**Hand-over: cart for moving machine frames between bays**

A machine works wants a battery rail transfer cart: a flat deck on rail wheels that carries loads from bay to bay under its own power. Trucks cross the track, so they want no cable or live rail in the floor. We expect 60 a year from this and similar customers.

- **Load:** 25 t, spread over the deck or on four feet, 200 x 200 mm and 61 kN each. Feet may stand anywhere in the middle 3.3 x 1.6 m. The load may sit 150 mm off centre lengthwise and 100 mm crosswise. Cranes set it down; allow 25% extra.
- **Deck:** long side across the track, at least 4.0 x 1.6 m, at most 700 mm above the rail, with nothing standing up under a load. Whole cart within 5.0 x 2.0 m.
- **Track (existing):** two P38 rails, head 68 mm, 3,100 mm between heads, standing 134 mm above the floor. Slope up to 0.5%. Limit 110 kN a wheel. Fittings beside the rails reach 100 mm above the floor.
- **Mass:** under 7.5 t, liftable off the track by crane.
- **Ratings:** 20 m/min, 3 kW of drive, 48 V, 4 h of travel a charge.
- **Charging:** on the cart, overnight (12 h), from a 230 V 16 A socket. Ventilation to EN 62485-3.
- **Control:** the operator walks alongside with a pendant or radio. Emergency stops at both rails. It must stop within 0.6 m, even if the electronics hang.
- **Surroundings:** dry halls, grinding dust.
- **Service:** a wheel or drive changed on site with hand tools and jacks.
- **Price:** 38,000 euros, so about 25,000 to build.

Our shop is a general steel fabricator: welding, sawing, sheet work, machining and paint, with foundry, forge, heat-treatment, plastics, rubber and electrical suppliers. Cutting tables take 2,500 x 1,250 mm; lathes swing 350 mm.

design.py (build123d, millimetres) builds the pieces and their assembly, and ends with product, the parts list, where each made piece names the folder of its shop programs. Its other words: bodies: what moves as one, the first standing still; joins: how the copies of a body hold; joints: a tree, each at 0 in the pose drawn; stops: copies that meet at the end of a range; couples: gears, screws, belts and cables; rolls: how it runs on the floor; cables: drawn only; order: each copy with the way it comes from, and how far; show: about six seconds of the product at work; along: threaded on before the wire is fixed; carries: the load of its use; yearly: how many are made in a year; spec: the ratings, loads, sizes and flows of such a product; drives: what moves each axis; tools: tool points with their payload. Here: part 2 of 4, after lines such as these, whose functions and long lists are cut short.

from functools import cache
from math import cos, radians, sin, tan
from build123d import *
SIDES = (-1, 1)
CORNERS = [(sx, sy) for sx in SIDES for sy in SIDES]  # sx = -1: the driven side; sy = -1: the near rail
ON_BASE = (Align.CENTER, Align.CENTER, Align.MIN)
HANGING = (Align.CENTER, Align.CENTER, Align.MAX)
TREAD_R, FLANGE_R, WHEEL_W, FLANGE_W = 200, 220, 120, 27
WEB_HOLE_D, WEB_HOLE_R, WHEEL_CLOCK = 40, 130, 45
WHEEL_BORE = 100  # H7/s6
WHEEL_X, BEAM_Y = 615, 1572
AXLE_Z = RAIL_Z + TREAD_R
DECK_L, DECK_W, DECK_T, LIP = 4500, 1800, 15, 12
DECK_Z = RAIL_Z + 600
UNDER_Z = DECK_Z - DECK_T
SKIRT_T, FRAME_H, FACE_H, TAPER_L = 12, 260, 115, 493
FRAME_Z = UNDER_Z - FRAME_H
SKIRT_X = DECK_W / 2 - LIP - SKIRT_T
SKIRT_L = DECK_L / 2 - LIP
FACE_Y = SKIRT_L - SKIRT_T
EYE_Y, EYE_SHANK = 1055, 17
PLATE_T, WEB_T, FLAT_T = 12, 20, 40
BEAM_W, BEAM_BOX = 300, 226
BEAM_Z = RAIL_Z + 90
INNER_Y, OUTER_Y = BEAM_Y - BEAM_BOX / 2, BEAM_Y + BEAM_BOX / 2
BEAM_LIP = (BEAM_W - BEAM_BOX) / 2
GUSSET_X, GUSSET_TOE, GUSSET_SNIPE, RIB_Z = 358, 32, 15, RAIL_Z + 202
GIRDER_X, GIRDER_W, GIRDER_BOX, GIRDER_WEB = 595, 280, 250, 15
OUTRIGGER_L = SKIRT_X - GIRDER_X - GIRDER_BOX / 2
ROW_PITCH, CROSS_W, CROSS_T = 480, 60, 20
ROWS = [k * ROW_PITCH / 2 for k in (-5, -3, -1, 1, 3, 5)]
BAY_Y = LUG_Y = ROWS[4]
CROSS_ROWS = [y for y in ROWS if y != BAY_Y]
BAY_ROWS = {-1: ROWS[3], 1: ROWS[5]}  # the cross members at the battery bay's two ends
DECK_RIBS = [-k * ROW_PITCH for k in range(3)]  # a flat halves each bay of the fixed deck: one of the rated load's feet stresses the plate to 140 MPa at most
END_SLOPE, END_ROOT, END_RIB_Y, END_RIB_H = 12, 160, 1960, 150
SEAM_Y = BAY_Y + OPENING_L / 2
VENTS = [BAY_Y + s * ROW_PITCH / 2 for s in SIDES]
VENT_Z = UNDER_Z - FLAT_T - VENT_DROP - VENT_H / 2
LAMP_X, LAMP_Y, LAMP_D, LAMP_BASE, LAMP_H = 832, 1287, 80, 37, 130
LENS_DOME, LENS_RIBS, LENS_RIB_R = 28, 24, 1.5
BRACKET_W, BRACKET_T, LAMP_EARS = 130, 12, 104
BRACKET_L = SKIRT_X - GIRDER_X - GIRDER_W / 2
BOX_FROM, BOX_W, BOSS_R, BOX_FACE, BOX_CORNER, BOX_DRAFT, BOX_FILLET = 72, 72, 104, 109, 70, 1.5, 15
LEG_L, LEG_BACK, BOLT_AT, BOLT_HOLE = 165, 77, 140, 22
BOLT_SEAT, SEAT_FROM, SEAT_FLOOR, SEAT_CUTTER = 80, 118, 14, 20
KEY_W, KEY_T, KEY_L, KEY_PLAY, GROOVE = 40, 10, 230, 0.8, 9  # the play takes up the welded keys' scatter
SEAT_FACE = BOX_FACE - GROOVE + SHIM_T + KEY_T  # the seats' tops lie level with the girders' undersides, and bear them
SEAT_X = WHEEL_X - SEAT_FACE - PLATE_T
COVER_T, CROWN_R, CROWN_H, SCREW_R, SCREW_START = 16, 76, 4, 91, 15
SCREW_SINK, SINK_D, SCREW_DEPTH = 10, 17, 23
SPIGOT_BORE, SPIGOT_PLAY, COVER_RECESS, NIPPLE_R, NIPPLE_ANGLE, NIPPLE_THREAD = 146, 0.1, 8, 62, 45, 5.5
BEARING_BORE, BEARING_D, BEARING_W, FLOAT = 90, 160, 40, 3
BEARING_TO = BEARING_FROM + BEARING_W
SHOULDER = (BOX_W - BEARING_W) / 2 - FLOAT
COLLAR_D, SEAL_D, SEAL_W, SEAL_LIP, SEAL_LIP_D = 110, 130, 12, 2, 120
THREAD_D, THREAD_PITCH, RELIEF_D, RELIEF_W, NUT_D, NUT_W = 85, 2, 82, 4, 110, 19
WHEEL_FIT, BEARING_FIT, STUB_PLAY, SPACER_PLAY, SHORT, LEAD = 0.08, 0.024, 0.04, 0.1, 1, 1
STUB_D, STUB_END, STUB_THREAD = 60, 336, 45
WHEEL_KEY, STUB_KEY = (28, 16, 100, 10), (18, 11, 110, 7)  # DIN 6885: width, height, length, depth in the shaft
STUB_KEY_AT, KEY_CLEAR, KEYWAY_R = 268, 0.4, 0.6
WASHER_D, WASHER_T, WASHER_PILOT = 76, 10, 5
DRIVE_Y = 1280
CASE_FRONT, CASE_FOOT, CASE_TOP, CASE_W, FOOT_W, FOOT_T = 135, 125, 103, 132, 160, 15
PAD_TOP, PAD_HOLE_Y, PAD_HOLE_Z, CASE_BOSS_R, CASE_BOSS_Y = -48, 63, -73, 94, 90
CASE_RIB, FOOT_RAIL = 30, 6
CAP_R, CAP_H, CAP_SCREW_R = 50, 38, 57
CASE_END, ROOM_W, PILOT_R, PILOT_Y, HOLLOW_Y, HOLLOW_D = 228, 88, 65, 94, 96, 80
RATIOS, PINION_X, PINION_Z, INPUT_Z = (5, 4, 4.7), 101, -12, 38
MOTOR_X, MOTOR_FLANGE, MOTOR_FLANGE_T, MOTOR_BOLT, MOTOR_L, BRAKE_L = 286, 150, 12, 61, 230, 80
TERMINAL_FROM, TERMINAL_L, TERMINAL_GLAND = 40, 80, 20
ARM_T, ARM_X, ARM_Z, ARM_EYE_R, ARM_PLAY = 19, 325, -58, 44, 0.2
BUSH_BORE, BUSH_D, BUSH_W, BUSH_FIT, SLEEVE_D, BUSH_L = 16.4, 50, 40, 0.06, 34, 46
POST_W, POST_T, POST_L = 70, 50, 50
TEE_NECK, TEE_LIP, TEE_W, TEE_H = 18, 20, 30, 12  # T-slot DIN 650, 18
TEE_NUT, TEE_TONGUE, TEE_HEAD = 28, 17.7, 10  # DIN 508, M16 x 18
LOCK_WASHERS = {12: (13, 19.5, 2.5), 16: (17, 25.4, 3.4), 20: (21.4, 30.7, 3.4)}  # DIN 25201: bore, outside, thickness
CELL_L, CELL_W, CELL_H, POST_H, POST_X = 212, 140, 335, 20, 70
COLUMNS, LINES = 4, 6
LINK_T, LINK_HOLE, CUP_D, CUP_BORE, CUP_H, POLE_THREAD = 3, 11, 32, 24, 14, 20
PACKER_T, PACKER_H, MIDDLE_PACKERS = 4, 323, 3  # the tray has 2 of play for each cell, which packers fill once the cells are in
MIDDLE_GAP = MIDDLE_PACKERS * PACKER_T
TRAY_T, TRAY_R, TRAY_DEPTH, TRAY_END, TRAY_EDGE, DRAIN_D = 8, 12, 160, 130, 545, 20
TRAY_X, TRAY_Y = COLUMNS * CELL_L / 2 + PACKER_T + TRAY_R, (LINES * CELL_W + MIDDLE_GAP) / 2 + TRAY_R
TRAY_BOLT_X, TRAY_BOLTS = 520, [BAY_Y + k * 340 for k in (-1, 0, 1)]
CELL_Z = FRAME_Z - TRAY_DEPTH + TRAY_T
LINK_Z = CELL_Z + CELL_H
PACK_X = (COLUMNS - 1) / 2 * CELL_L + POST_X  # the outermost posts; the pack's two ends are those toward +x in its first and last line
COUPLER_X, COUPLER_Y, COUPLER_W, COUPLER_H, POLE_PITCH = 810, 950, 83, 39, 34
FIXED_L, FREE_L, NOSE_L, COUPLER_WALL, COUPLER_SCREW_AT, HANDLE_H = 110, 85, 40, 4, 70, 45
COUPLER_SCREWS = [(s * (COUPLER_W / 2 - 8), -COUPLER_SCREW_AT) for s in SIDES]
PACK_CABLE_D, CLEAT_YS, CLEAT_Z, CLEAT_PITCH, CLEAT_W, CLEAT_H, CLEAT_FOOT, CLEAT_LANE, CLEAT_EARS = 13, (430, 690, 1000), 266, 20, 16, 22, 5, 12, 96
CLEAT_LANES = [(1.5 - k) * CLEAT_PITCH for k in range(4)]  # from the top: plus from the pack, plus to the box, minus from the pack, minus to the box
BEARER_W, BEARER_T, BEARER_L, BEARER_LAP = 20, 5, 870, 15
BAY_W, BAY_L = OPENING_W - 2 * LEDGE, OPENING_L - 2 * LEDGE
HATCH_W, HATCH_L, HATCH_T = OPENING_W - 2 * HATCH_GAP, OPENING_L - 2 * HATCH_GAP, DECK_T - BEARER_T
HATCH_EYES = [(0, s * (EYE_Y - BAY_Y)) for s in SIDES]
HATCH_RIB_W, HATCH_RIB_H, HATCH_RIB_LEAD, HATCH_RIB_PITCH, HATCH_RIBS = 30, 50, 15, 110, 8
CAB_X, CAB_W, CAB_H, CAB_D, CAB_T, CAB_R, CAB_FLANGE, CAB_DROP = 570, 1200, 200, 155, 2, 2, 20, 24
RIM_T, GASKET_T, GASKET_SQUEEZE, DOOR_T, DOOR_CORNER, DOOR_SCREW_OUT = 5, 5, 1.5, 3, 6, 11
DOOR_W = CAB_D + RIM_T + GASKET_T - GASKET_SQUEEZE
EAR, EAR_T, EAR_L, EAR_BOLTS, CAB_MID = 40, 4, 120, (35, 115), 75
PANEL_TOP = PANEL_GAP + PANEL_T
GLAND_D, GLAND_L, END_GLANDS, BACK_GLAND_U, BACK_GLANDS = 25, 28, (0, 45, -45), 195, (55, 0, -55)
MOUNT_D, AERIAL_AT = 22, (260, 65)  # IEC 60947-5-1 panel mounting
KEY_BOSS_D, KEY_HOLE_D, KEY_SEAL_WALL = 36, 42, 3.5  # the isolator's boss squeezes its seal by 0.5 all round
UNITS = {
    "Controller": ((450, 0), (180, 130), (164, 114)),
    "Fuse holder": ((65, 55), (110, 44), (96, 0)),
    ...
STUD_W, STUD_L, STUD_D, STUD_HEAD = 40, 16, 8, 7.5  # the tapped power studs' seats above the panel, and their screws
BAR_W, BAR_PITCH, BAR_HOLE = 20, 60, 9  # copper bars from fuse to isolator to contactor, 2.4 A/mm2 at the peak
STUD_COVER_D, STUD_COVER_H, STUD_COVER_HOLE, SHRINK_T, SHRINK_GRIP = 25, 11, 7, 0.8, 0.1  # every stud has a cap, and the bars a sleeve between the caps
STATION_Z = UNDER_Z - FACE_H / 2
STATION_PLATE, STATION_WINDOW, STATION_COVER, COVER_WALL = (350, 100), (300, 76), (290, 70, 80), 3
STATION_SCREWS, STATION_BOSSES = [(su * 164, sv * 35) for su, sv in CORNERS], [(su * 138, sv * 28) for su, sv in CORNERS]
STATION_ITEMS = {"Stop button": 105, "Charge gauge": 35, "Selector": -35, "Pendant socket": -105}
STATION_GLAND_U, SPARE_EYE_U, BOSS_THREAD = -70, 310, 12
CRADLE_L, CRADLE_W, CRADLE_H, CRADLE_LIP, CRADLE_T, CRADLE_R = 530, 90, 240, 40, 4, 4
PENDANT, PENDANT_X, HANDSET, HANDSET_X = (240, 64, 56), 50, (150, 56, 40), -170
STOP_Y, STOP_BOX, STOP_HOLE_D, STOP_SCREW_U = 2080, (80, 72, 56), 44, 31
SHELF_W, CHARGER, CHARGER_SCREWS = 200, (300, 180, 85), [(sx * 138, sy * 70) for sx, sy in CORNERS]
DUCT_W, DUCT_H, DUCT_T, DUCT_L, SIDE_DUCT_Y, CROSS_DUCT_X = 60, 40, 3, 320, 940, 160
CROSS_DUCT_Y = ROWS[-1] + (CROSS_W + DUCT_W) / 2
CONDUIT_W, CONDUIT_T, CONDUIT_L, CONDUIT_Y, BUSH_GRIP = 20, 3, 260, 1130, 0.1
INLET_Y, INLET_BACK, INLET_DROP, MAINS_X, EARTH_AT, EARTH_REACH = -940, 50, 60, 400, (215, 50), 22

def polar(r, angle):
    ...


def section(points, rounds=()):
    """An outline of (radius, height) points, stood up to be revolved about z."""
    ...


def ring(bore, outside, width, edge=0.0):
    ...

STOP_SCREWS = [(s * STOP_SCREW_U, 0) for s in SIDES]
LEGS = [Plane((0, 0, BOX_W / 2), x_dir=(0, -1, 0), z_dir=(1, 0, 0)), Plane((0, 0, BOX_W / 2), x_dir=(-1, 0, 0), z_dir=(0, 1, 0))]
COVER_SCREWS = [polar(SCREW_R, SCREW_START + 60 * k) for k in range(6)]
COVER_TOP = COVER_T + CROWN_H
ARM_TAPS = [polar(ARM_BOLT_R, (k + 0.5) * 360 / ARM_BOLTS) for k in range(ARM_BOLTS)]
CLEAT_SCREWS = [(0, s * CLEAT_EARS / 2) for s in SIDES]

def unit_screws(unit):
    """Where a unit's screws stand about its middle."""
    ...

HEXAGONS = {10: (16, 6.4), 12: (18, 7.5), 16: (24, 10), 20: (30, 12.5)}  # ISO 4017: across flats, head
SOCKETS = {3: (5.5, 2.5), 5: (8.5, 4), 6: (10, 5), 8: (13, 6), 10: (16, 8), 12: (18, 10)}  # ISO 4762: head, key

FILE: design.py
def hexagon(flats, height):
    """A hexagon with its corners turned off."""
    corner, drop = flats / 2 / cos(radians(30)), flats * 0.062
    with BuildPart() as part:
        with BuildSketch():
            RegularPolygon(flats / 2, 6, major_radius=False)
        extrude(amount=height)
        revolve(section([(0, 0), (flats / 2, 0), (corner + 0.01, drop), (corner + 0.01, height - drop), (flats / 2, height), (0, height)]), Axis.Z, mode=Mode.INTERSECT)
    return part.part


@cache
def make_bolt(d, length):
    with BuildPart() as part:
        add(hexagon(*HEXAGONS[d]))
        Cylinder(d / 2, length, align=HANGING)
    return part.part


@cache
def make_screw(d, length):
    head, key = SOCKETS[d]
    with BuildPart() as part:
        Cylinder(head / 2, d, align=ON_BASE)
        chamfer(part.edges().sort_by(Axis.Z)[-1], d / 12)
        Cylinder(d / 2, length, align=HANGING)
        with BuildSketch(Plane.XY.offset(d)):
            RegularPolygon(key / 2, 6, major_radius=False)
        extrude(amount=-0.55 * d, mode=Mode.SUBTRACT)
    return part.part


@cache
def make_nut(d, flats, height):
    with BuildPart() as part:
        add(hexagon(flats, height))
        Hole(d / 2)
    return part.part


@cache
def make_nylon_nut():
    with BuildPart() as part:
        add(hexagon(30, 18))
        with Locations((0, 0, 18)):
            Cone(14, 12, 6, align=ON_BASE)
        Hole(20 / 2)
    return part.part


@cache
def make_ring(bore, outside, width):
    return ring(bore, outside, width)


@cache
def make_terminal_screw():
    """With its captive conical washer."""
    with BuildPart() as part:
        Cylinder(17 / 2, 2, align=ON_BASE)
        add(hexagon(13, STUD_HEAD))
        Cylinder(STUD_D / 2, STUD_L, align=HANGING)
    return part.part


@cache
def make_eye_plug():
    with BuildPart() as part:
        Cylinder(10 / 2, HATCH_T, align=HANGING)
        with BuildSketch():
            RegularPolygon(5 / 2, 6, major_radius=False)
        extrude(amount=-4.7, mode=Mode.SUBTRACT)
    return part.part


@cache
def make_eye_bolt():
    """DIN 580 M10"""
    with BuildPart() as part:
        with Locations((0, 0, 24)):
            Torus(17.5, 5, rotation=(90, 0, 0))
        Cone(12.5, 9, 9, align=ON_BASE)
        Cylinder(10 / 2, EYE_SHANK, align=HANGING)
    return part.part


@cache
def make_flush_nipple():
    """DIN 3405 A, M8 x 1"""
    with BuildPart() as part:
        add(hexagon(9, 3))
        Cylinder(8 / 2, NIPPLE_THREAD, align=HANGING)
        with Locations((0, 0, 3)):
            Cone(1, 3, 1.5, align=HANGING, mode=Mode.SUBTRACT)
    return part.part


@cache
def make_angle_nipple():
    """DIN 71412 C, M8 x 1; its head points along x."""
    with BuildPart() as part:
        Box(9, 9, 12.5, align=ON_BASE)
        Cylinder(8 / 2, NIPPLE_THREAD, align=HANGING)
        revolve(section([(4, 8), (4, 10.4), (9, 10.4), (10.5, 11.25), (13, 10.2), (13, 8)]), Axis((0, 0, 8), (1, 0, 0)))
    return part.part


@cache
def make_key(width, height, length, depth):
    with BuildPart() as part:
        with BuildSketch(Plane.YZ):
            SlotOverall(length, width, rotation=90)
        extrude(amount=height)
        chamfer(part.faces().sort_by(Axis.X)[-1].edges(), KEYWAY_R)
    return part.part


@cache
def make_locknut():
    with BuildPart() as part:
        revolve(section([(THREAD_D / 2, 0), (NUT_D / 2, 0), (NUT_D / 2, NUT_W - 3), (NUT_D / 2 - 6, NUT_W), (THREAD_D / 2, NUT_W)]), Axis.Z)
        with PolarLocations(NUT_D / 2, 4):
            Box(7, 8, NUT_W, align=ON_BASE, mode=Mode.SUBTRACT)
    return part.part


RACE_R = 72


@cache
def make_outer_ring():
    with BuildPart() as part:
        Cylinder(BEARING_D / 2, BEARING_W)
        chamfer(part.edges().filter_by(GeomType.CIRCLE), 2)
        Sphere(RACE_R, mode=Mode.SUBTRACT)
    return part.part


@cache
def make_inner_ring():
    """With its two rows of rollers, drawn as rings"""
    with BuildPart() as part:
        for row in SIDES:
            with Locations((0, 0, row * 9.5)):
                Cylinder(RACE_R, 15)
        Sphere(RACE_R - 0.03, mode=Mode.INTERSECT)
        Cylinder(56, BEARING_W)
        Hole(BEARING_BORE / 2)
        chamfer(part.edges().filter_by(GeomType.CIRCLE).sort_by(SortBy.RADIUS)[:2], 2)
    return part.part


@cache
def make_lip_seal(bore, outside, width):
    """DIN 3760; its lip stands toward +z."""
    r, o = bore / 2, outside / 2
    with BuildPart() as part:
        revolve(section([(r + 2, 0), (o, 0), (o, width), (o - 2, width), (o - 2, 2.5), (r + 4, 2.5), (r + 4, width - 2), (r, width - 2), (r, width - 3), (r + 2, width - 6)]), Axis.Z)
    return part.part


# ---------------------------------------------------------------- bought: gear units, motors, brakes

CAP_SCREWS = [polar(CAP_SCREW_R, 45 + 90 * k) for k in range(4)]
MOTOR_BOLTS = [(sy * MOTOR_BOLT, sz * MOTOR_BOLT) for sy, sz in CORNERS]
RUN = 0.05  # running clearance inside the bought units
# Their bearings: bore, outside, width, and where each starts along its shaft
OUTPUT_BEARING, PINION_BEARING, BEVEL_BEARING, INPUT_BEARING = (HOLLOW_D, 125, 22), (25, 52, 15), (20, 47, 14), (35, 62, 14)
BEVEL_BEARINGS, INPUT_BEARINGS, MOTOR_BEARINGS = (166, 182), (228, 262), (4, 212)
MOTOR_SHAFT, MOTOR_SHAFT_L, SPIGOT_D = 24, 50, 110


@cache
def make_gear_case():
    front, bottom = FOOT_T - CASE_FRONT, FOOT_T - CASE_FOOT
    with BuildPart() as part:
        shape = [(front, bottom), (85, bottom), (170, -80), (CASE_END, -66), (CASE_END, CASE_TOP), (front, CASE_TOP)]
        extrude(section(shape, [(corner, 12) for corner in shape]), CASE_W / 2, both=True)
        with BuildSketch(Plane.YZ.offset(-CASE_FRONT)):  # the front pads, with an ear round each hole, and the rib between them
            with Locations((0, -CASE_FOOT)):
                Rectangle(CASE_W, CASE_FOOT + PAD_TOP, align=(Align.CENTER, Align.MIN))
            with Locations((0, PAD_HOLE_Z), (0, CASE_TOP - 20)):
                RectangleRounded(FOOT_W, 2 * (PAD_TOP - PAD_HOLE_Z) - 10, 10)
        extrude(amount=FOOT_T + 12)
        with Locations((front, 0, 0)):
            Box(2 * FOOT_T, CASE_RIB, 2 * CASE_TOP - 30)
        with Locations((85, 0, -CASE_FOOT)):  # the foot, with a rail along each side
            Box(85 + CASE_FRONT, CASE_W, FOOT_T + 12, align=(Align.MAX, Align.CENTER, Align.MIN))
            Box(85 - front, CASE_W + 2 * FOOT_RAIL, FOOT_T, align=(Align.MAX, Align.CENTER, Align.MIN))
        Cylinder(CASE_BOSS_R, 2 * CASE_BOSS_Y, rotation=(90, 0, 0))
        Cylinder(PILOT_R, 2 * PILOT_Y, rotation=(90, 0, 0))
        with BuildSketch(Plane.YZ.offset(CASE_END)):
            with Locations((0, INPUT_Z)):
                Circle(52)
        extrude(amount=MOTOR_X - CASE_END)
        with BuildSketch(Plane.YZ.offset(MOTOR_X)):
            with Locations((0, INPUT_Z)):
                RectangleRounded(MOTOR_FLANGE, MOTOR_FLANGE, 12)
                with Locations(MOTOR_BOLTS):
                    Circle(10 / 2, mode=Mode.SUBTRACT)
        extrude(amount=-14)
        with BuildSketch(Plane.XZ):  # the oil room
            Polygon((front + 10, bottom + 10), (83, bottom + 10), (162, -72), (162, CASE_TOP - 10), (front + 10, CASE_TOP - 10), align=None)
            Polygon((198, -58), (222, -58), (222, 70), (198, 70), align=None)
        extrude(amount=ROOM_W / 2, both=True, mode=Mode.SUBTRACT)
        Cylinder(OUTPUT_BEARING[1] / 2, ROOM_W + 2 * OUTPUT_BEARING[2], rotation=(90, 0, 0), mode=Mode.SUBTRACT)
        Cylinder(HOLLOW_D / 2 + RUN, 2 * HOLLOW_Y, rotation=(90, 0, 0), mode=Mode.SUBTRACT)
        with Locations((PINION_X, 0, PINION_Z)):
            Cylinder(PINION_BEARING[1] / 2, ROOM_W + 2 * PINION_BEARING[2], rotation=(90, 0, 0), mode=Mode.SUBTRACT)
        for z, d, x0, x1 in ((PINION_Z, BEVEL_BEARING[1], 162, 198), (INPUT_Z, INPUT_BEARING[1], 222, MOTOR_X), (INPUT_Z, SPIGOT_D + 0.1, MOTOR_X - 4, MOTOR_X)):
            with Locations(((x0 + x1) / 2, 0, z)):
                Cylinder(d / 2, x1 - x0, rotation=(0, 90, 0), mode=Mode.SUBTRACT)
        with Locations([Location((-CASE_FRONT, s * PAD_HOLE_Y, z), (0, -90, 0)) for s in SIDES for z in (PAD_HOLE_Z, CASE_TOP - 20)]):
            Hole(14 / 2, 20)
        with Locations(Location((-CASE_FRONT, 0, 12 - CASE_FOOT), (0, -90, 0))):
            Hole(10 / 2, 6)  # sunk drain plug
        for s in SIDES:
            with Locations([Location((x, s * CASE_BOSS_Y, z), (-s * 90, 0, 0)) for x, z in ARM_TAPS]):
                Hole(12 / 2, 22)
            with Locations([Location((x, s * PILOT_Y, z), (-s * 90, 0, 0)) for x, z in CAP_SCREWS]):
                Hole(5 / 2, 12)
    return part.part


def shaft(profile):
    """A shaft of a gear unit; its gears are drawn as pitch surfaces"""
    with BuildPart() as part:
        revolve(section([(0, profile[0][1]), *profile, (0, profile[-1][1])]), Axis.Z)
    return part.part


def keyed_bore(d, width, to, length):
    with BuildPart() as part:
        with BuildSketch():
            Circle(d / 2)
            Rectangle(to, width, align=(Align.MIN, Align.CENTER))
        extrude(amount=-length)
    return part.part


@cache
def make_output_shaft():
    r, room = HOLLOW_D / 2 - RUN / 2, ROOM_W / 2 - RUN
    with BuildPart() as part:
        add(shaft([(r, -HOLLOW_Y), (r, -room), (44, -room), (44, -40), (84.5, -40), (84.5, 4), (43, 4), (43, room), (r, room), (r, HOLLOW_Y)]))
        with Locations((0, 0, HOLLOW_Y)):
            add(keyed_bore(STUB_D, STUB_KEY[0], STUB_D / 2 - STUB_KEY[3] + STUB_KEY[1] + KEY_CLEAR, 2 * HOLLOW_Y), mode=Mode.SUBTRACT)
        with Locations(Pos(0, 0, HOLLOW_Y), Pos(0, 0, -HOLLOW_Y) * Rot(180, 0, 0)):
            Cone(STUB_D / 2 - LEAD, STUB_D / 2 + LEAD, 2 * LEAD, align=HANGING, mode=Mode.SUBTRACT)
    return part.part


@cache
def make_pinion_shaft():
    r, room, end = (PINION_BEARING[0] - RUN) / 2, ROOM_W / 2 - RUN, ROOM_W / 2 + PINION_BEARING[2] - 1
    return shaft([(r, -end), (r, -room), (16.9, -room), (16.9, 6), (15, 6), (15, 16), (38, 16), (38, 9.8), (56, 14.3), (56, 28), (16, 28), (16, room), (r, room), (r, end)])


@cache
def make_bevel_shaft():
    r, first, last = (BEVEL_BEARING[0] - RUN) / 2, BEVEL_BEARINGS[0] - RUN, BEVEL_BEARINGS[1] + BEVEL_BEARING[2] + RUN
    return shaft([(9.5, PINION_X + 38), (14, PINION_X + 56), (14, first), (r, first), (r, last), (14, last), (14, 201), (41, 201), (41, 219)])


MOTOR_KEY = (8, 15)  # width, and how far it stands from the axis


@cache
def make_input_shaft():
    r, first, last = (INPUT_BEARING[0] - RUN) / 2, INPUT_BEARINGS[0] - RUN, INPUT_BEARINGS[1] + INPUT_BEARING[2] + RUN
    with BuildPart() as part:
        add(shaft([(8.7, 200), (8.7, 223), (21, 223), (21, first), (r, first), (r, last), (21, last), (21, MOTOR_X - 5)]))
        with Locations((0, 0, MOTOR_X)):
            add(keyed_bore(MOTOR_SHAFT + RUN, MOTOR_KEY[0], MOTOR_KEY[1] + 0.3, MOTOR_SHAFT_L + 2), mode=Mode.SUBTRACT)
    return part.part


@cache
def make_ball_bearing(bore, outside, width):
    """A sealed bearing inside a bought unit, as one piece"""
    r, o, race = bore / 2, outside / 2, (outside - bore) / 8
    with BuildPart() as part:
        revolve(section([(r, 0), (r + race, 0), (r + race, 1), (o - race, 1), (o - race, 0), (o, 0), (o, width),
                         (o - race, width), (o - race, width - 1), (r + race, width - 1), (r + race, width), (r, width)]), Axis.Z)
    return part.part


@cache
def make_shaft_cap():
    with BuildPart() as part:
        shape = [(CAP_R - 3, 0), (PILOT_R - 1, 0), (PILOT_R - 1, 3), (CAP_R, 3), (CAP_R - 1, CAP_H), (0, CAP_H), (0, CAP_H - 3), (CAP_R - 4, CAP_H - 3)]
        revolve(section(shape, [(shape[4], 8), (shape[7], 5)]), Axis.Z)
        with Locations(CAP_SCREWS):
            Hole(5.5 / 2)
    return part.part


@cache
def make_torque_bush():
    """Rubber bonded between two steel sleeves, of which the inner stands out, drawn as one piece"""
    with BuildPart() as part:
        add(ring(BUSH_BORE, SLEEVE_D, BUSH_L))
        with Locations((0, 0, (BUSH_L - BUSH_W) / 2)):
            add(ring(BUSH_BORE, BUSH_D + BUSH_FIT, BUSH_W, 0.5))
    return part.part


@cache
def make_tee_nut():
    """Its shoulders lie at z = 0."""
    with BuildPart() as part:
        Box(TEE_NUT, TEE_NUT, TEE_HEAD, align=HANGING)
        Box(TEE_NUT, TEE_TONGUE, TEE_HEAD, align=ON_BASE)
        Hole(16 / 2)
    return part.part


MOTOR_R, STATOR_R, ROTOR_R, STACK = 70, 63, 39, (52, 172)
TERMINAL_Z = FRAME_Z + DUCT_H / 2 - AXLE_Z - INPUT_Z
LEADS = {"power": (-12, 0, 16), "hall": (14, 8, 6), "brake": (14, -8, 6)}  # across, up, diameter


@cache
def make_motor_frame():
    """Its own x points up."""
    with BuildPart() as part:
        with BuildSketch():
            RectangleRounded(MOTOR_FLANGE, MOTOR_FLANGE, 12)
            with Locations(MOTOR_BOLTS):
                Circle(11 / 2, mode=Mode.SUBTRACT)
        extrude(amount=MOTOR_FLANGE_T)
        Cylinder(SPIGOT_D / 2, 3.5, align=HANGING)
        Cylinder(MOTOR_R, MOTOR_L, align=ON_BASE)
        with BuildSketch(Plane.XY.offset(30)):
            with PolarLocations(MOTOR_R, 24):
                Rectangle(14, 3)  # cooling fins
        extrude(amount=MOTOR_L - 50)
        with BuildSketch(Plane.YZ.offset(MOTOR_R - 12)):
            with Locations((0, TERMINAL_FROM + TERMINAL_L / 2)):
                RectangleRounded(DUCT_W - 4, TERMINAL_L, 8)  # terminal box
        extrude(amount=TERMINAL_Z + 20 - MOTOR_R + 12)
        with BuildSketch(Plane.XY.offset(TERMINAL_FROM + TERMINAL_L)):
            for across_box, up, d in LEADS.values():
                with Locations((TERMINAL_Z + up, -across_box)):
                    Circle(d / 2 + 3.5)  # glands
                    Circle(d / 2, mode=Mode.SUBTRACT)
        extrude(amount=TERMINAL_GLAND)
        front, back = MOTOR_BEARINGS[0], MOTOR_BEARINGS[1] + PINION_BEARING[2]
        seat = PINION_BEARING[1] / 2
        revolve(section([(0, -4), (13, -4), (13, front), (seat, front), (seat, 20), (STATOR_R, 20), (STATOR_R, 210), (seat, 210), (seat, back), (13, back), (13, MOTOR_L), (0, MOTOR_L)]), Axis.Z, mode=Mode.SUBTRACT)
    return part.part


@cache
def make_stator():
    with BuildPart() as part:
        with BuildSketch(Plane.XY.offset(STACK[0])):
            Circle(STATOR_R)
            Circle(ROTOR_R + 0.6, mode=Mode.SUBTRACT)
            with PolarLocations(ROTOR_R, 12):
                Rectangle(8, 3, mode=Mode.SUBTRACT)  # slot mouths
        extrude(amount=STACK[1] - STACK[0])
        with Locations((0, 0, STACK[0] - 20), (0, 0, STACK[1])):
            add(ring(2 * ROTOR_R + 10, 2 * STATOR_R - 8, 20, 4))  # end windings
    return part.part


@cache
def make_rotor():
    r, first, last = (PINION_BEARING[0] - RUN) / 2, MOTOR_BEARINGS[0] + PINION_BEARING[2] + RUN, MOTOR_BEARINGS[1] - RUN
    with BuildPart() as part:
        add(shaft([(MOTOR_SHAFT / 2, -MOTOR_SHAFT_L), (MOTOR_SHAFT / 2, -2), (r, -2), (r, first), (16, first), (16, STACK[0]), (ROTOR_R, STACK[0]),
                   (ROTOR_R, STACK[1]), (16, STACK[1]), (16, last), (r, last), (r, MOTOR_L + 20)]))
        with Locations((0, 0, -7)):
            Box(MOTOR_KEY[1], MOTOR_KEY[0], 40, align=(Align.MIN, Align.CENTER, Align.MAX))
    return part.part


@cache
def make_brake_magnet():
    """Coil and springs behind the armature plate, on three posts, with the hand release."""
    with BuildPart() as part:
        revolve(section([(20, 11), (60, 11), (60, 19), (20, 19)]), Axis.Z)
        revolve(section([(20, 19.3), (32, 19.3), (32, 45), (47, 45), (47, 19.3), (62, 19.3), (62, 56), (20, 56)]), Axis.Z)
        with PolarLocations(56, 3):
            Cylinder(4, 24, align=ON_BASE)
        with Locations((-60, 0, 40)):
            Cylinder(5, 60, rotation=(0, -90, 0), align=ON_BASE)
    return part.part


@cache
def make_brake_cowl():
    with BuildPart() as part:
        shape = [(MOTOR_R - 2, 0), (MOTOR_R, 0), (MOTOR_R, BRAKE_L), (0, BRAKE_L), (0, BRAKE_L - 2), (MOTOR_R - 2, BRAKE_L - 2)]
        revolve(section(shape, [(shape[2], 14), (shape[5], 12)]), Axis.Z)
        with Locations((-MOTOR_R, 0, 40)):
            Box(20, 12, 24, mode=Mode.SUBTRACT)
    return part.part


# ---------------------------------------------------------------- bought: electrics


LUG_REACH = 45
PACK_LUG, FEED_LUG = (20, 14, LUG_REACH), (17, 10, 35)  # DIN 46235 for 35 and 16 mm2: palm, barrel, reach


@cache
def make_lug(palm, barrel, reach):
    """Its barrel points to +x."""
    neck = palm / 2 + 5
    with BuildPart() as part:
        with BuildSketch():
            Circle(palm / 2)
            Rectangle(neck + 3, barrel - 2, align=(Align.MIN, Align.CENTER))
            Circle(8.4 / 2, mode=Mode.SUBTRACT)
        extrude(amount=LINK_T)
        with Locations((neck, 0, barrel / 2)):
            Cylinder(barrel / 2, reach - neck, rotation=(0, 90, 0), align=ON_BASE)
    return part.part


def connector(poles, start, end, fuse=False):
    """A battery's insulated connector: a cable along x, and over each pole a moulded cup with a copper eye in its floor."""
    with BuildPart() as part:
        with Locations((start, 0, CUP_H / 2)):
            Cylinder(CUP_H / 2 - 0.5, end - start, rotation=(0, 90, 0), align=ON_BASE)
        if fuse:
            Box((end - start) / 2, CUP_D, CUP_H + LINK_T, align=ON_BASE)
        with Locations([(x, 0) for x in poles]):
            Cylinder(CUP_D / 2, CUP_H, align=ON_BASE)
        with Locations([(x, 0, CUP_H) for x in poles]):
            CounterBoreHole(LINK_HOLE / 2, CUP_BORE / 2, CUP_H - LINK_T, CUP_H)
    return part.part


@cache
def make_link(pitch, fuse=False):
    return connector((-pitch / 2, pitch / 2), -pitch / 2, pitch / 2, fuse)

@cache
def make_cable_lug():
    return connector((0,), 0, LUG_REACH)


@cache
def make_cell_bolt():
    """Its head is moulded over and shuts the connector's cup; a spring washer is captive under it."""
    with BuildPart() as part:
        Cylinder(CUP_BORE / 2 - 0.1, CUP_H - LINK_T - 3, align=ON_BASE)
        add(hexagon(17, CUP_H))
        Cylinder(10 / 2, POLE_THREAD, align=HANGING)
    return part.part


def coupler_half(length, way):
    """A housing that runs along y from the parting, with the mouths of its two cables."""
    with BuildPart() as part:
        with BuildSketch(Plane.XZ):
            RectangleRounded(COUPLER_W, COUPLER_H, 5, align=(Align.CENTER, Align.MAX))
        extrude(amount=-way * length)
        with Locations([Location((s * POLE_PITCH / 2, way * length, -COUPLER_H / 2), (-way * 90, 0, 0)) for s in SIDES]):
            Hole(PACK_CABLE_D / 2, 20)
    return part.part


def coupler_nose(play):
    with BuildPart() as part:
        with BuildSketch(Plane.XZ):
            with Locations((0, -COUPLER_H / 2)):
                RectangleRounded(COUPLER_W - 2 * COUPLER_WALL - play, COUPLER_H - 2 * COUPLER_WALL - play, 2)
        extrude(amount=NOSE_L + 1 - play)
    return part.part


@cache
def make_cart_plug():
    """The half that leads to the control box; its contacts are left undrawn"""
    with BuildPart() as part:
        add(coupler_half(FIXED_L, -1))
        add(coupler_nose(0), mode=Mode.SUBTRACT)
        with Locations(COUPLER_SCREWS):
            Hole(6.6 / 2)
    return part.part


@cache
def make_battery_socket():
    """The half that stays live: its contacts are shrouded. Its handle hangs down."""
    with BuildPart() as part:
        add(coupler_half(FREE_L, 1))
        add(coupler_nose(0.4))
        with BuildSketch(Plane.XZ.offset(-FREE_L / 2)):
            with Locations((0, -COUPLER_H - HANDLE_H / 2 + 10)):
                RectangleRounded(COUPLER_W + 20, HANDLE_H + 20, 14)
                RectangleRounded(COUPLER_W - 2, HANDLE_H - 2, 6, mode=Mode.SUBTRACT)
        extrude(amount=7, both=True)
    return part.part


@cache
def make_cable_cleat():
    """The cables snap into its four mouths."""
    with BuildPart() as part:
        with BuildSketch():
            SlotCenterToCenter(CLEAT_EARS, CLEAT_W, rotation=90)
            with Locations(CLEAT_SCREWS):
                Circle(5.5 / 2, mode=Mode.SUBTRACT)
        extrude(amount=CLEAT_FOOT)
        with BuildSketch(Plane.YZ):
            Rectangle(len(CLEAT_LANES) * CLEAT_PITCH + 2, CLEAT_H, align=(Align.CENTER, Align.MIN))
            with Locations([(lane, CLEAT_LANE) for lane in CLEAT_LANES]):
                Circle(PACK_CABLE_D / 2 + 0.1, mode=Mode.SUBTRACT)
                Rectangle(PACK_CABLE_D - 2, CLEAT_H, align=(Align.CENTER, Align.MIN), mode=Mode.SUBTRACT)
        extrude(amount=CLEAT_W / 2, both=True)
    return part.part


@cache
def make_stud_cover():
    """It grips the screw's hexagon and stands on the lug or bar. No finger passes the hole that a thin lead or a test probe goes through."""
    with BuildPart() as part:
        Cylinder(STUD_COVER_D / 2, STUD_COVER_H, align=ON_BASE)
        chamfer(part.edges().sort_by(Axis.Z)[-1], 2)
        Cylinder(18 / 2, 2.5, align=ON_BASE, mode=Mode.SUBTRACT)
        with BuildSketch():
            RegularPolygon((13 - SHRINK_GRIP) / 2, 6, major_radius=False)
        extrude(amount=STUD_HEAD + 1, mode=Mode.SUBTRACT)
        Hole(STUD_COVER_HOLE / 2)
    return part.part


@cache
def make_bar_sleeve():
    with BuildPart() as part:
        with BuildSketch(Plane.YZ):
            with Locations((0, LINK_T / 2)):
                RectangleRounded(BAR_W + 2 * SHRINK_T, LINK_T + 2 * SHRINK_T, SHRINK_T)
                Rectangle(BAR_W - SHRINK_GRIP, LINK_T - SHRINK_GRIP, mode=Mode.SUBTRACT)
        extrude(amount=(BAR_PITCH - STUD_COVER_D - 1) / 2, both=True)
    return part.part


@cache
def make_earth_lug():
    """DIN 46234, 2.5 mm2; its barrel points to -x."""
    with BuildPart() as part:
        with BuildSketch():
            with Locations((-3, 0)):
                SlotCenterToCenter(6, 14)
            Circle(8.4 / 2, mode=Mode.SUBTRACT)
        extrude(amount=1)
        with Locations((-10, 0, 2.4)):
            Cylinder(2.4, EARTH_REACH - 10, rotation=(0, -90, 0), align=ON_BASE)
    return part.part


@cache
def make_cell():
    """Plus is the post toward +x."""
    with BuildPart() as part:
        with BuildSketch():
            RectangleRounded(CELL_L, CELL_W, 8)
        extrude(amount=CELL_H - POST_H)
        with Locations((0, 0, CELL_H - POST_H)):
            Cylinder(18, POST_H - 4, align=ON_BASE)  # valve
            with GridLocations(2 * POST_X, 0, 2, 1):
                Cylinder(14, POST_H, align=ON_BASE)
        with Locations([(s * POST_X, 0, CELL_H) for s in SIDES]):
            Hole(10 / 2, POLE_THREAD)
    return part.part


def lamp_ears():
    with BuildSketch() as sketch:
        SlotCenterToCenter(LAMP_EARS, 18, rotation=90)
        with GridLocations(0, LAMP_EARS, 1, 2):
            Circle(5.5 / 2, mode=Mode.SUBTRACT)
    return sketch.sketch


@cache
def make_beacon_base():
    with BuildPart() as part:
        extrude(lamp_ears(), 4)
        Cylinder(LAMP_D / 2, LAMP_BASE, align=ON_BASE)
        Cylinder(12, LAMP_BASE + 55, align=ON_BASE)  # the lamp
    return part.part


@cache
def make_beacon_lens():
    r, h = LAMP_D / 2 - 1, LAMP_H - LAMP_BASE
    with BuildPart() as part:
        shape = [(r - 3, 0), (r, 0), (r - 1, h), (0, h), (0, h - 3), (r - 4, h - 3)]
        revolve(section(shape, [(shape[2], LENS_DOME), (shape[5], LENS_DOME - 3)]), Axis.Z)
        with PolarLocations(r - 1, LENS_RIBS):  # ribs that spread the light, and the band at which they end
            Cylinder(LENS_RIB_R, h - LENS_DOME - 2, align=ON_BASE)
        with Locations((0, 0, h - LENS_DOME - 3)):
            add(ring(2 * r - 4, LAMP_D, 3))
    return part.part


def mushroom():
    shape = [(0, 0), (15, 0), (15, 8), (10, 8), (10, 16), (20, 16), (20, 28), (0, 28)]
    return section(shape, [(shape[6], 8)])


@cache
def make_stop_station():
    """Its box lies behind the skirt, and its gland points to +x."""
    length, height, depth = STOP_BOX
    with BuildPart() as part:
        with BuildSketch():
            RectangleRounded(length, height, 6)
        extrude(amount=-depth)
        Cylinder(15, SKIRT_T, align=ON_BASE)
        revolve(Pos(0, 0, SKIRT_T) * mushroom(), Axis.Z)
        with Locations((length / 2, 0, -depth / 2)):
            Cylinder(9, 20, rotation=(0, 90, 0), align=ON_BASE)
        with Locations(STOP_SCREWS):
            Hole(5 / 2, BOSS_THREAD)
    return part.part


@cache
def make_station_cover():
    """A tub behind the station's plate, with a seal foamed into its rim and a gland in its floor."""
    length, height, depth = STATION_COVER
    with BuildPart() as part:
        with BuildSketch():
            RectangleRounded(length, height, 7)
        extrude(amount=-depth)
        with BuildSketch():
            RectangleRounded(length - 2 * COVER_WALL, height - 2 * COVER_WALL, 4)
            with Locations(STATION_BOSSES):
                Circle(6.5, mode=Mode.SUBTRACT)
        extrude(amount=COVER_WALL - depth, mode=Mode.SUBTRACT)
        with Locations(STATION_BOSSES):
            Hole(5 / 2, BOSS_THREAD)
        with Locations((STATION_GLAND_U, 0, -depth)):
            Cylinder(14, GLAND_L, align=HANGING)
            Hole(13 / 2)
    return part.part


@cache
def make_mains_inlet():
    """IEC 60309, 16 A, with its cap on."""
    with BuildPart() as part:
        extrude(lamp_ears(), 4)
        with BuildSketch():
            RectangleRounded(64, 78, 6)
        extrude(amount=78)
        with Locations((0, 0, 44)):
            Cylinder(26, 62, rotation=(0, 90, 0), align=ON_BASE)
        with Locations((0, 0, INLET_DROP)):
            Cylinder(11, INLET_BACK, rotation=(0, -90, 0), align=ON_BASE)  # gland
    return part.part


MOUNT_L = 40


def door_item(head):
    with BuildPart() as part:
        revolve(head, Axis.Z)
        Cylinder(MOUNT_D / 2, MOUNT_L, align=HANGING)
    return part.part


@cache
def make_stop_button():
    return door_item(mushroom())


@cache
def make_charge_gauge():
    return door_item(section([(0, 0), (16, 0), (16, 12), (14, 14), (13, 13), (0, 13)]))


@cache
def make_aerial():
    return door_item(section([(0, 0), (15, 0), (15, 8), (7, 14), (5, 80), (0, 80)], [((5, 80), 4)]))


@cache
def make_selector():
    """With its key in it."""
    with BuildPart() as part:
        add(door_item(section([(0, 0), (15, 0), (15, 8), (10, 10), (10, 14), (0, 14)])))
        with Locations((0, 0, 14)):
            Box(3, 20, 16, align=ON_BASE)
    return part.part


ELBOW_W, ELBOW_L = 22, 32


@cache
def make_pendant_socket():
    """With the pendant's keyed elbow plug in it, which points down."""
    with BuildPart() as part:
        add(door_item(section([(0, 0), (15, 0), (15, 4), (11, 4), (11, 7), (13, 7), (13, 32), (0, 32)], [((13, 32), 3)])))
        with Locations((0, 0, ELBOW_W)):
            Cylinder(7, ELBOW_L, rotation=(90, 0, 0), align=ON_BASE)
    return part.part


@cache
def make_handset():
    length, height, depth = HANDSET
    with BuildPart() as part:
        Box(length, height, depth, align=ON_BASE)
        fillet(part.edges(), 8)
        with Locations((-15, 0, depth)):
            with GridLocations(21, 0, 5, 1):
                Cylinder(8, 3, align=ON_BASE)  # forward, back, fast, reset, horn
        with Locations((53, 0, depth)):
            Cylinder(12, 14, align=ON_BASE)  # emergency stop
    return part.part


@cache
def make_pendant():
    length, height, depth = PENDANT
    with BuildPart() as part:
        Box(length, height, depth, align=ON_BASE)
        fillet(part.edges(), 6)
        with Locations((-18, 10, depth)):
            with GridLocations(36, 0, 5, 1):
                Cylinder(11, 4, align=ON_BASE)  # forward, back, fast, reset, horn
        with Locations((92, 12, depth)):
            Cylinder(14, 16, align=ON_BASE)  # emergency stop
        with Locations((length / 2, 0, depth / 2)):
            Cone(12, 6, 30, rotation=(0, 90, 0), align=ON_BASE)
    return part.part


SIGNAL_HOLES = [polar(5, 90 + 120 * k) for k in range(3)]


@cache
def make_gland(holes, d):
    with BuildPart() as part:
        add(hexagon(30, 5))
        revolve(section([(0, -9), (GLAND_D / 2, -9), (GLAND_D / 2, 8), (15, 8), (15, GLAND_L - 6), (11, GLAND_L), (0, GLAND_L)]), Axis.Z)
        with Locations(SIGNAL_HOLES if holes > 1 else [(0, 0)]):
            Hole(d / 2)
    return part.part


@cache
def make_grommet(hole, t, wall=3):
    r = hole / 2
    with BuildPart() as part:
        revolve(section([(r - wall, -2), (r - 1, -2), (r, 0), (r, t), (r + 2, t), (r + 2, t + 2), (r - wall, t + 2)]), Axis.Z)
    return part.part


@cache
def make_end_bush(width, height, wall):
    """Keeps the cables off the sawn end of a duct."""
    with BuildPart() as part:
        with BuildSketch():
            RectangleRounded(width, height, 2 * wall)
        extrude(amount=2)
        with BuildSketch():
            RectangleRounded(width - 2 * wall + BUSH_GRIP, height - 2 * wall + BUSH_GRIP, wall)
        extrude(amount=-12)
        with BuildSketch():
            RectangleRounded(width - 2 * wall - 2, height - 2 * wall - 2, wall - 1)
        extrude(amount=12, both=True, mode=Mode.SUBTRACT)
    return part.part


UNIT_FOOT = 5
STUDS = {  # power studs, tapped M8, about each unit's middle; on a controller plus comes first, then minus
    "Controller": [(-70, 35), (-70, -35)], "Fuse holder": [(30, 0), (-30, 0)], "Isolator": [(32, 0), (-32, 0)],
    "Contactor": [(32, 0), (-32, 0)], "Minus bar": [(18, 0), (-18, 0)],
}
TERMINALS = {"Controller": [(70, -15), (70, 0), (70, 15)], "Branch fuses": [(-14, 12), (14, 12), (-14, -12), (14, -12)]}
RELAY_H, RESISTOR_H = 110, 22


@cache
def make_unit(unit, length, width, height):
    """A bought unit on the mounting panel: its foot, its case, its studs and its screw terminals."""
    with BuildPart() as part:
        with BuildSketch():
            RectangleRounded(*UNITS[unit][1], 4)
            with Locations(unit_screws(unit)):
                Circle(5.5 / 2, mode=Mode.SUBTRACT)
        extrude(amount=UNIT_FOOT)
        with BuildSketch():
            RectangleRounded(length, width, 5)
        extrude(amount=height)
        for stud in STUDS.get(unit, []):
            with Locations(stud):
                Cylinder(8, STUD_W, align=ON_BASE)
            with Locations((*stud, STUD_W)):
                Hole(STUD_D / 2, STUD_L)
        for terminal in TERMINALS.get(unit, []):
            with Locations(terminal):
                Cylinder(5, STUD_W + 8, align=ON_BASE)
        if unit == "Controller":
            with Locations((-20, 0, height), (30, 0, height)):
                Box(16, 30, 12, align=ON_BASE)  # sockets for the board and the Hall sensors
        if unit == "Fuse holder":
            Box(34, 22, STUD_W + 4, align=ON_BASE)
        if unit == "Contactor":
            Cylinder(17, 75, align=ON_BASE)
        if unit == "Isolator":
            reach = DOOR_W + DOOR_T - PANEL_TOP
            Cylinder(KEY_BOSS_D / 2, reach + 6, align=ON_BASE)
            Box(32, 10, reach + 26, align=ON_BASE)  # its handle, outside the door
    return part.part


@cache
def make_charger():
    length, width, height = CHARGER
    with BuildPart() as part:
        with BuildSketch():
            RectangleRounded(length, width, 8)
            with Locations(CHARGER_SCREWS):
                Circle(9 / 2, mode=Mode.SUBTRACT)
        extrude(amount=UNIT_FOOT)
        Box(length - 50, width, height - 15, align=ON_BASE)
        with GridLocations(0, 20, 1, 9):
            Box(length - 50, 3, height, align=ON_BASE)  # fins
    return part.part


# ---------------------------------------------------------------- where each copy stands

UP, DOWN = (0, 0, 1), (0, 0, -1)


def facing(at, z_dir, x_dir=None):
    return Plane(at, x_dir=x_dir, z_dir=z_dir).location


def across(x, y, z, sx=1):
    """A plate upright in a plane of constant y."""
    return facing((x, y, z), (0, -sx, 0), (sx, 0, 0))


def along(x, y, z, sy=1):
    """A plate upright in a plane of constant x."""
    return facing((x, y, z), (sy, 0, 0), (0, sy, 0))


def on(places, *shifts):
    """Each shift on each of the places."""
    return {(*key, n): place * shift for key, place in places.items() for n, shift in enumerate(shifts)}


def spots(points, z):
    return [Pos(x, y, z) for x, y in points]


FLIP, TURN = Rot(180, 0, 0), Rot(0, 0, 90)
WEB_Z = UNDER_Z - FRAME_H / 2
KEY_WAY = {sy: (sy * cos(radians(WHEEL_CLOCK)), 0, sin(radians(WHEEL_CLOCK))) for sy in SIDES}
HUBS = {(sx, sy): facing((sx * WHEEL_X, sy * BEAM_Y, AXLE_Z), (0, sy, 0), KEY_WAY[sy]) for sx, sy in CORNERS}
DRIVEN = {key: hub for key, hub in HUBS.items() if key[0] < 0}
# k = 1: the outboard bearing box of a wheel; k = -1: the inboard one, which locates the axle
BOXES = {(sx, sy, k): facing((sx * WHEEL_X, sy * (BEAM_Y + k * BOX_FROM), AXLE_Z), (0, sy * k, 0), UP if sy * k == -sx else (-sx, 0, 0)) for sx, sy in CORNERS for k in SIDES}
BOX_LEGS = on(BOXES, *(leg.location for leg in LEGS))
COVERS = {key: box * Pos(0, 0, BOX_W) for key, box in BOXES.items()}
THROUGH = {key: place * Rot(0, 0, 180) for key, place in COVERS.items() if key[0] < 0 and key[2] < 0}  # nipple toward the open side
BLIND = {key: place for key, place in COVERS.items() if key not in THROUGH}
NIPPLE = Rot(0, 0, NIPPLE_ANGLE) * Pos(NIPPLE_R, 0, COVER_TOP)
CASES = {(sy,): Pos(-WHEEL_X, sy * DRIVE_Y, AXLE_Z) for sy in SIDES}
TO_MOTOR = {z: facing((0, 0, z), (1, 0, 0), UP) for z in (PINION_Z, INPUT_Z)}
MOTORS = {key: case * TO_MOTOR[INPUT_Z] * Pos(0, 0, MOTOR_X) for key, case in CASES.items()}
ARM_Y = DRIVE_Y + CASE_BOSS_Y
ARM_SEATS = {(sy, n): facing((x - WHEEL_X, sy * (ARM_Y + ARM_T), AXLE_Z + z), (0, sy, 0)) for sy in SIDES for n, (x, z) in enumerate(ARM_TAPS)}
TRAY_SEATS = {(sx, y): Pos(sx * TRAY_BOLT_X, y, FRAME_Z - TRAY_T) * FLIP for sx in SIDES for y in TRAY_BOLTS}
POSTS = {(sy,): facing((ARM_X - WHEEL_X, sy * INNER_Y, AXLE_Z + ARM_Z), (0, -sy, 0), (1, 0, 0)) for sy in SIDES}
CAPS = {(sy,): facing((-WHEEL_X, sy * (DRIVE_Y - PILOT_Y), AXLE_Z), (0, -sy, 0), (1, 0, 0)) for sy in SIDES}
BEACONS = {(s, s): facing((s * LAMP_X, s * LAMP_Y, FRAME_Z), DOWN, (s, 0, 0)) for s in SIDES}
INLET = facing((LAMP_X, INLET_Y, FRAME_Z), DOWN, (1, 0, 0))
HUNG = BEACONS | {(1, -1): INLET}
SKIRT_HALVES = {(sx, sy): along(sx * (SKIRT_X + SKIRT_T / 2), 0, UNDER_Z, sy) for sx, sy in CORNERS}
STATION = across(0, SKIRT_L, STATION_Z, -1)
STOP = along(SKIRT_X, -STOP_Y, STATION_Z)
CRADLE = Pos(0, FACE_Y - CRADLE_W / 2, UNDER_Z - CRADLE_H)
CAB = facing((CAB_X, 0, FRAME_Z - CAB_DROP - CAB_H / 2), (1, 0, 0), (0, 1, 0))
END_WALLS = {(su, v): CAB * facing((su * CAB_W / 2, v, CAB_MID), (su, 0, 0), (0, 0, 1)) for su in SIDES for v in END_GLANDS}
BACK_WALL = {(0, v): CAB * Pos(BACK_GLAND_U, v, 0) * FLIP for v in BACK_GLANDS}
GLANDS = END_WALLS | BACK_WALL
PANEL_ITEMS = {item: STATION * Pos(u, 0, DOOR_T) for item, u in STATION_ITEMS.items()} | {"Aerial": CAB * Pos(*AERIAL_AT, DOOR_W + DOOR_T)}
ON_PANEL = {unit: {(): CAB * Pos(*middle, PANEL_TOP)} for unit, (middle, _, _) in UNITS.items()}
ON_PANEL["Controller"] = {(su,): CAB * Pos(su * UNITS["Controller"][0][0], 0, PANEL_TOP) * Rot(0, 0, 90 - 90 * su) for su in SIDES}
STUD_SEATS = {(unit, n, *key): place * Pos(*stud, STUD_W) for unit, studs in STUDS.items() for n, stud in enumerate(studs) for key, place in ON_PANEL[unit].items()}
PACK_LUGS = {(unit,): STUD_SEATS[unit, 0] for unit in ("Fuse holder", "Minus bar")}
# Each controller's feed, 0 plus and 1 minus, by its side: the lug on the controller, and the lug at the source, where the far one lies on the near one
FEED_LUGS = {("load", pole, su): STUD_SEATS["Controller", pole, su] * Rot(0, 0, 180) for pole in (0, 1) for su in SIDES}
STUD_STACKS = {}
for pole, source in enumerate(("Contactor", "Minus bar")):
    STUD_STACKS[source, 1] = 2 * LINK_T
    FEED_LUGS["source", pole, -1] = STUD_SEATS[source, 1] * Rot(0, 0, 180)
    FEED_LUGS["source", pole, 1] = STUD_SEATS[source, 1] * Pos(0, 0, LINK_T) * Rot(0, 0, 180 * pole - 90)
TERMINAL_SCREWS = {key: seat * Pos(0, 0, STUD_STACKS.get(key, LINK_T)) for key, seat in STUD_SEATS.items()}
BUS_BARS = {(unit,): STUD_SEATS[unit, 1] * Pos(-BAR_PITCH / 2, 0) for unit in ("Fuse holder", "Isolator")}
CHARGER_AT = Pos(0, 0, FRAME_Z) * FLIP
COUPLER = Pos(COUPLER_X, COUPLER_Y, FRAME_Z)
CLEATS = {(y,): along(TRAY_X + TRAY_T, y, CLEAT_Z) for y in CLEAT_YS}
BEARER_OUT = BEARER_LAP - BEARER_W / 2


def cell_middle(line, column):
    off = line - (LINES - 1) / 2
    return (column - (COLUMNS - 1) / 2) * CELL_L, BAY_Y + off * CELL_W + MIDDLE_GAP / 2 * ((off > 0) - (off < 0))


CELLS = {(j, i): Pos(*cell_middle(j, i), CELL_Z) * Rot(0, 0, 180 * (j % 2)) for j in range(LINES) for i in range(COLUMNS)}
PACK_ENDS = {(j,): Pos(PACK_X, cell_middle(j, 0)[1], LINK_Z) * Rot(0, 0, -90) for j in (0, LINES - 1)}
LINE_LINKS = {(j,): Pos(PACK_X * (1 if j % 2 else -1), cell_middle(j + 0.5, 0)[1], LINK_Z) * TURN for j in range(LINES - 1)}
MIDDLE_LINK = (LINES // 2 - 1,)
PACKER_Z = CELL_Z + PACKER_H / 2

AT = {
    "Deck end": {(sy,): Pos(0, sy * (DECK_L / 2 + SEAM_Y) / 2, DECK_Z) for sy in SIDES},
    "Deck middle": {(): Pos(0, -SEAM_Y / 2, DECK_Z)},
    "Deck surround": {(): Pos(0, SEAM_Y / 2, DECK_Z)},
    "Hatch": {(): Pos(0, BAY_Y, DECK_Z)},
    "Hatch liner": {(): Pos(0, BAY_Y, DECK_Z - HATCH_T)},
    "Hatch rib": {(k,): Pos(0, BAY_Y + (k - (HATCH_RIBS - 1) / 2) * HATCH_RIB_PITCH, DECK_Z - HATCH_T) for k in range(HATCH_RIBS)},
    "Hatch bearer": {(0, s): Pos(s * (BAY_W / 2 + BEARER_OUT), BAY_Y, DECK_Z - HATCH_T) * TURN for s in SIDES}
    | {(1, s): Pos(0, BAY_Y + s * (BAY_L / 2 + BEARER_OUT), DECK_Z - HATCH_T) for s in SIDES},
    "Eye bolt": {(s,): STATION * Pos(s * SPARE_EYE_U, 0, -SKIRT_T) * FLIP * TURN for s in SIDES},
    "Eye plug": on({(): Pos(0, BAY_Y, DECK_Z)}, *spots(HATCH_EYES, 0)),
    "Skirt": {key: place for key, place in SKIRT_HALVES.items() if key[0] < 0},
    "Stop skirt": {(1, -1): SKIRT_HALVES[1, -1]},
    "Vent skirt": {(1, 1): SKIRT_HALVES[1, 1]},
    "Short face": {(-1,): across(0, -SKIRT_L, STATION_Z)},
    "Station face": {(1,): STATION},
    "Beam top": {(sy,): Pos(0, sy * BEAM_Y, UNDER_Z) for sy in SIDES},
    "Beam web": {(sy, k): across(0, sy * (BEAM_Y + k * (BEAM_BOX - WEB_T) / 2), UNDER_Z - FLAT_T) for sy, k in CORNERS},
    "Beam bottom": {(sy,): Pos(0, sy * BEAM_Y, BEAM_Z) for sy in SIDES},
    "Beam diaphragm": {(sy, k): along(k * GUSSET_X, sy * BEAM_Y, UNDER_Z - FLAT_T) for sy in SIDES for k in (-1, 0, 1)},
    "Seat plate": on(BOXES, Pos(0, 0, BOX_W / 2)),
    "Seat key": {key: leg * Pos(0, 0, SEAT_FACE - KEY_T) for key, leg in BOX_LEGS.items()},
    "Seat shim": {key: leg * Pos(0, 0, BOX_FACE - GROOVE) for key, leg in BOX_LEGS.items()},
    "Seat rib": {(sx, sy, k): Pos(sx * (SEAT_X + GUSSET_X + PLATE_T / 2) / 2, sy * (BEAM_Y + k * (BEAM_W - BEAM_LIP) / 2), RIB_Z + PLATE_T / 2) for sx, sy, k in BOXES},
    "Tail": {(sx, sy, k): across(sx * SEAT_X, sy * (BEAM_Y + k * (BEAM_BOX - PLATE_T) / 2), BEAM_Z, sx) for sx, sy, k in BOXES},
    "Gusset": {(sx, sy): along(sx * GUSSET_X, sy * OUTER_Y, UNDER_Z, sy) for sx, sy in CORNERS},
    "Girder top": {(sx,): Pos(sx * GIRDER_X, 0, UNDER_Z) * TURN for sx in SIDES},
    "Girder bottom": {(sx,): facing((sx * GIRDER_X, 0, FRAME_Z + FLAT_T / 2), (0, 0, -sx), (0, 1, 0)) for sx in SIDES},
    "Girder web": {(-1, k): along(-GIRDER_X - k * GIRDER_BOX / 2, 0, WEB_Z, -k) for k in SIDES},
    **{piece: {(1, k, sy): along(GIRDER_X + (GIRDER_WEB + k * (GIRDER_BOX - GIRDER_WEB)) / 2, sy * INNER_Y / 2, WEB_Z) for k in SIDES} for piece, sy in (("Half web", -1), ("Vent web", 1))},
    "Vent duct": {(1, y): Pos(GIRDER_X, y, VENT_Z) for y in VENTS},
    "Girder diaphragm": {(sx, y): across(sx * GIRDER_X, y, UNDER_Z - FLAT_T) for sx in SIDES for y in ROWS + [0]},
    "End top": {(sx, sy): Pos(sx * GIRDER_X, sy * (FACE_Y + OUTER_Y + BEAM_LIP) / 2, UNDER_Z) * TURN for sx, sy in CORNERS},
    "End web": {(sx, sy, k): along(sx * (GIRDER_X + k * (GIRDER_BOX - WEB_T) / 2), sy * OUTER_Y, UNDER_Z - FLAT_T, sy) for sx, sy, k in BOXES},
    "End bottom": {(sx, sy): Pos(sx * GIRDER_X, sy * OUTER_Y, UNDER_Z - FLAT_T - END_ROOT) * Rot(0, 0, sy * 90) * Rot(0, -END_SLOPE, 0) for sx, sy in CORNERS},
    "End rib": {(sy,): across(0, sy * END_RIB_Y, UNDER_Z - END_RIB_H / 2, -sy) for sy in SIDES},
    "Cross web": {(y,): across(0, y - CROSS_T / 2, WEB_Z) for y in CROSS_ROWS if y != ROWS[3]},
    "Pack web": {(ROWS[3],): across(0, ROWS[3] - CROSS_T / 2, WEB_Z)},
    "Cross flange": {(y, -1): Pos(0, y, FRAME_Z + FLAT_T) for y in CROSS_ROWS}
    | {(y, 1): Pos(0, y, UNDER_Z) for y in ROWS[:3] + DECK_RIBS},  # the rib in the middle also bears the deck's seam
    "Gutter flange": {(y, 1): Pos(0, y, UNDER_Z) * Rot(0, 0, 90 - 90 * s) for s, y in BAY_ROWS.items()},
    "Outrigger": {(sx, y): across(sx * (SKIRT_X - OUTRIGGER_L), y, UNDER_Z, sx) for sx in SIDES for y in ROWS if abs(y) != LUG_Y},
    "Lifting lug": {(sx, sy): across(sx * (SKIRT_X - OUTRIGGER_L), sy * LUG_Y, UNDER_Z, sx) for sx, sy in CORNERS},
    "Lamp bracket": {key: facing((key[0] * (SKIRT_X - BRACKET_L / 2), place.position.Y, FRAME_Z), UP, (key[0], 0, 0)) for key, place in HUNG.items()},
    "Connector bracket": {(1, 1): Pos(SKIRT_X - BRACKET_L / 2, COUPLER_Y - COUPLER_SCREW_AT, FRAME_Z)},
    "Charger shelf": {(): Pos(0, 0, FRAME_Z)},
    "Duct": {(0, sy): Pos(CAB_X + CAB_MID, sy * SIDE_DUCT_Y, FRAME_Z - DUCT_H / 2) * TURN for sy in SIDES}
    | {(1, sy): Pos(CROSS_DUCT_X, sy * CROSS_DUCT_Y, FRAME_Z + DUCT_H / 2) for sy in SIDES},
    "Conduit": {(0, 0): Pos(-GIRDER_X, -CONDUIT_Y, FRAME_Z - CONDUIT_W / 2)} | {(1, y): Pos(MAINS_X, y, FRAME_Z - CONDUIT_W / 2) * TURN for y in ROWS[1:3]},
    "Torque post": POSTS,
    "Wheel": HUBS,
    "Drive axle": DRIVEN,
    "Idle axle": {key: hub for key, hub in HUBS.items() if key[0] > 0},
    "Wheel key": on(HUBS, Pos(WHEEL_BORE / 2 - WHEEL_KEY[3], 0, 0)),
    "Spacer": on(HUBS, Pos(0, 0, WHEEL_W / 2)),
    "Bearing box": BOXES,
    "Box seal": on(BOXES, Pos(0, 0, SEAL_LIP + SEAL_W) * FLIP),  # its lip faces the wheel: it keeps dirt out and lets spent grease pass
    "Outer ring": on(BOXES, Pos(0, 0, BOX_W / 2)),
    "Inner ring": on(BOXES, Pos(0, 0, BOX_W / 2)),
    "Locating ring": on({key: box for key, box in BOXES.items() if key[2] < 0}, Pos(0, 0, SHOULDER), Pos(0, 0, SHOULDER + FLOAT + BEARING_W)),
    "Locknut": on(BOXES, Pos(0, 0, BEARING_TO - BOX_FROM)),
    "Blind cover": BLIND,
    "Through cover": THROUGH,
    "Cover seal": on(THROUGH, Pos(0, 0, COVER_TOP) * FLIP),
    "Cover screw": on(COVERS, *spots(COVER_SCREWS, COVER_T - SCREW_SINK)),
    "Flush nipple": on(BLIND, NIPPLE),
    "Angle nipple": on(THROUGH, NIPPLE),
    "Box bolt": on(BOX_LEGS, Pos(BOLT_AT, 0, BOLT_SEAT - 3) * FLIP),
    "Box washer": on(BOX_LEGS, Pos(BOLT_AT, 0, BOLT_SEAT) * FLIP),
    "Box nut": on(BOX_LEGS, Pos(BOLT_AT, 0, SEAT_FACE + PLATE_T) * TURN),
    "Stub key": on(DRIVEN, Pos(STUB_D / 2 - STUB_KEY[3], 0, -STUB_KEY_AT)),
    "End washer": on(CAPS, Pos(0, 0, HOLLOW_Y - PILOT_Y + WASHER_T) * FLIP),
    "End lock washer": on(CAPS, Pos(0, 0, HOLLOW_Y - PILOT_Y + WASHER_T)),
    "End bolt": on(CAPS, Pos(0, 0, HOLLOW_Y - PILOT_Y + WASHER_T + LOCK_WASHERS[20][2])),
    "Gear case": CASES,
    "Output shaft": {(sy,): case * facing((0, 0, 0), (0, 1, 0), KEY_WAY[sy]) for (sy,), case in CASES.items()},
    "Pinion shaft": on(CASES, facing((PINION_X, 0, PINION_Z), (0, 1, 0))),
    "Bevel shaft": on(CASES, TO_MOTOR[PINION_Z]),
    "Input shaft": on(CASES, TO_MOTOR[INPUT_Z]),
    "Output bearing": on(CASES, *(facing((0, s * ROOM_W / 2, 0), (0, s, 0)) for s in SIDES)),
    "Pinion bearing": on(CASES, *(facing((PINION_X, s * ROOM_W / 2, PINION_Z), (0, s, 0)) for s in SIDES)),
    "Bevel bearing": on(CASES, *(TO_MOTOR[PINION_Z] * Pos(0, 0, x) for x in BEVEL_BEARINGS)),
    "Input bearing": on(CASES, *(TO_MOTOR[INPUT_Z] * Pos(0, 0, x) for x in INPUT_BEARINGS)),
    "Shaft cap": CAPS,
    "Cap screw": on(CAPS, *spots(CAP_SCREWS, 3)),
    "Torque arm": {(sy,): across(-WHEEL_X, sy * (ARM_Y + ARM_T / 2), AXLE_Z) for sy in SIDES},
    "Arm washer": ARM_SEATS,
    "Arm bolt": on(ARM_SEATS, Pos(0, 0, LOCK_WASHERS[12][2])),
    "Torque bush": on(POSTS, Pos(0, 0, POST_L)),
    "Pin nut": on(POSTS, Pos(0, 0, POST_L - TEE_LIP)),

    "Pin washer": on(POSTS, Pos(0, 0, POST_L + BUSH_L)),
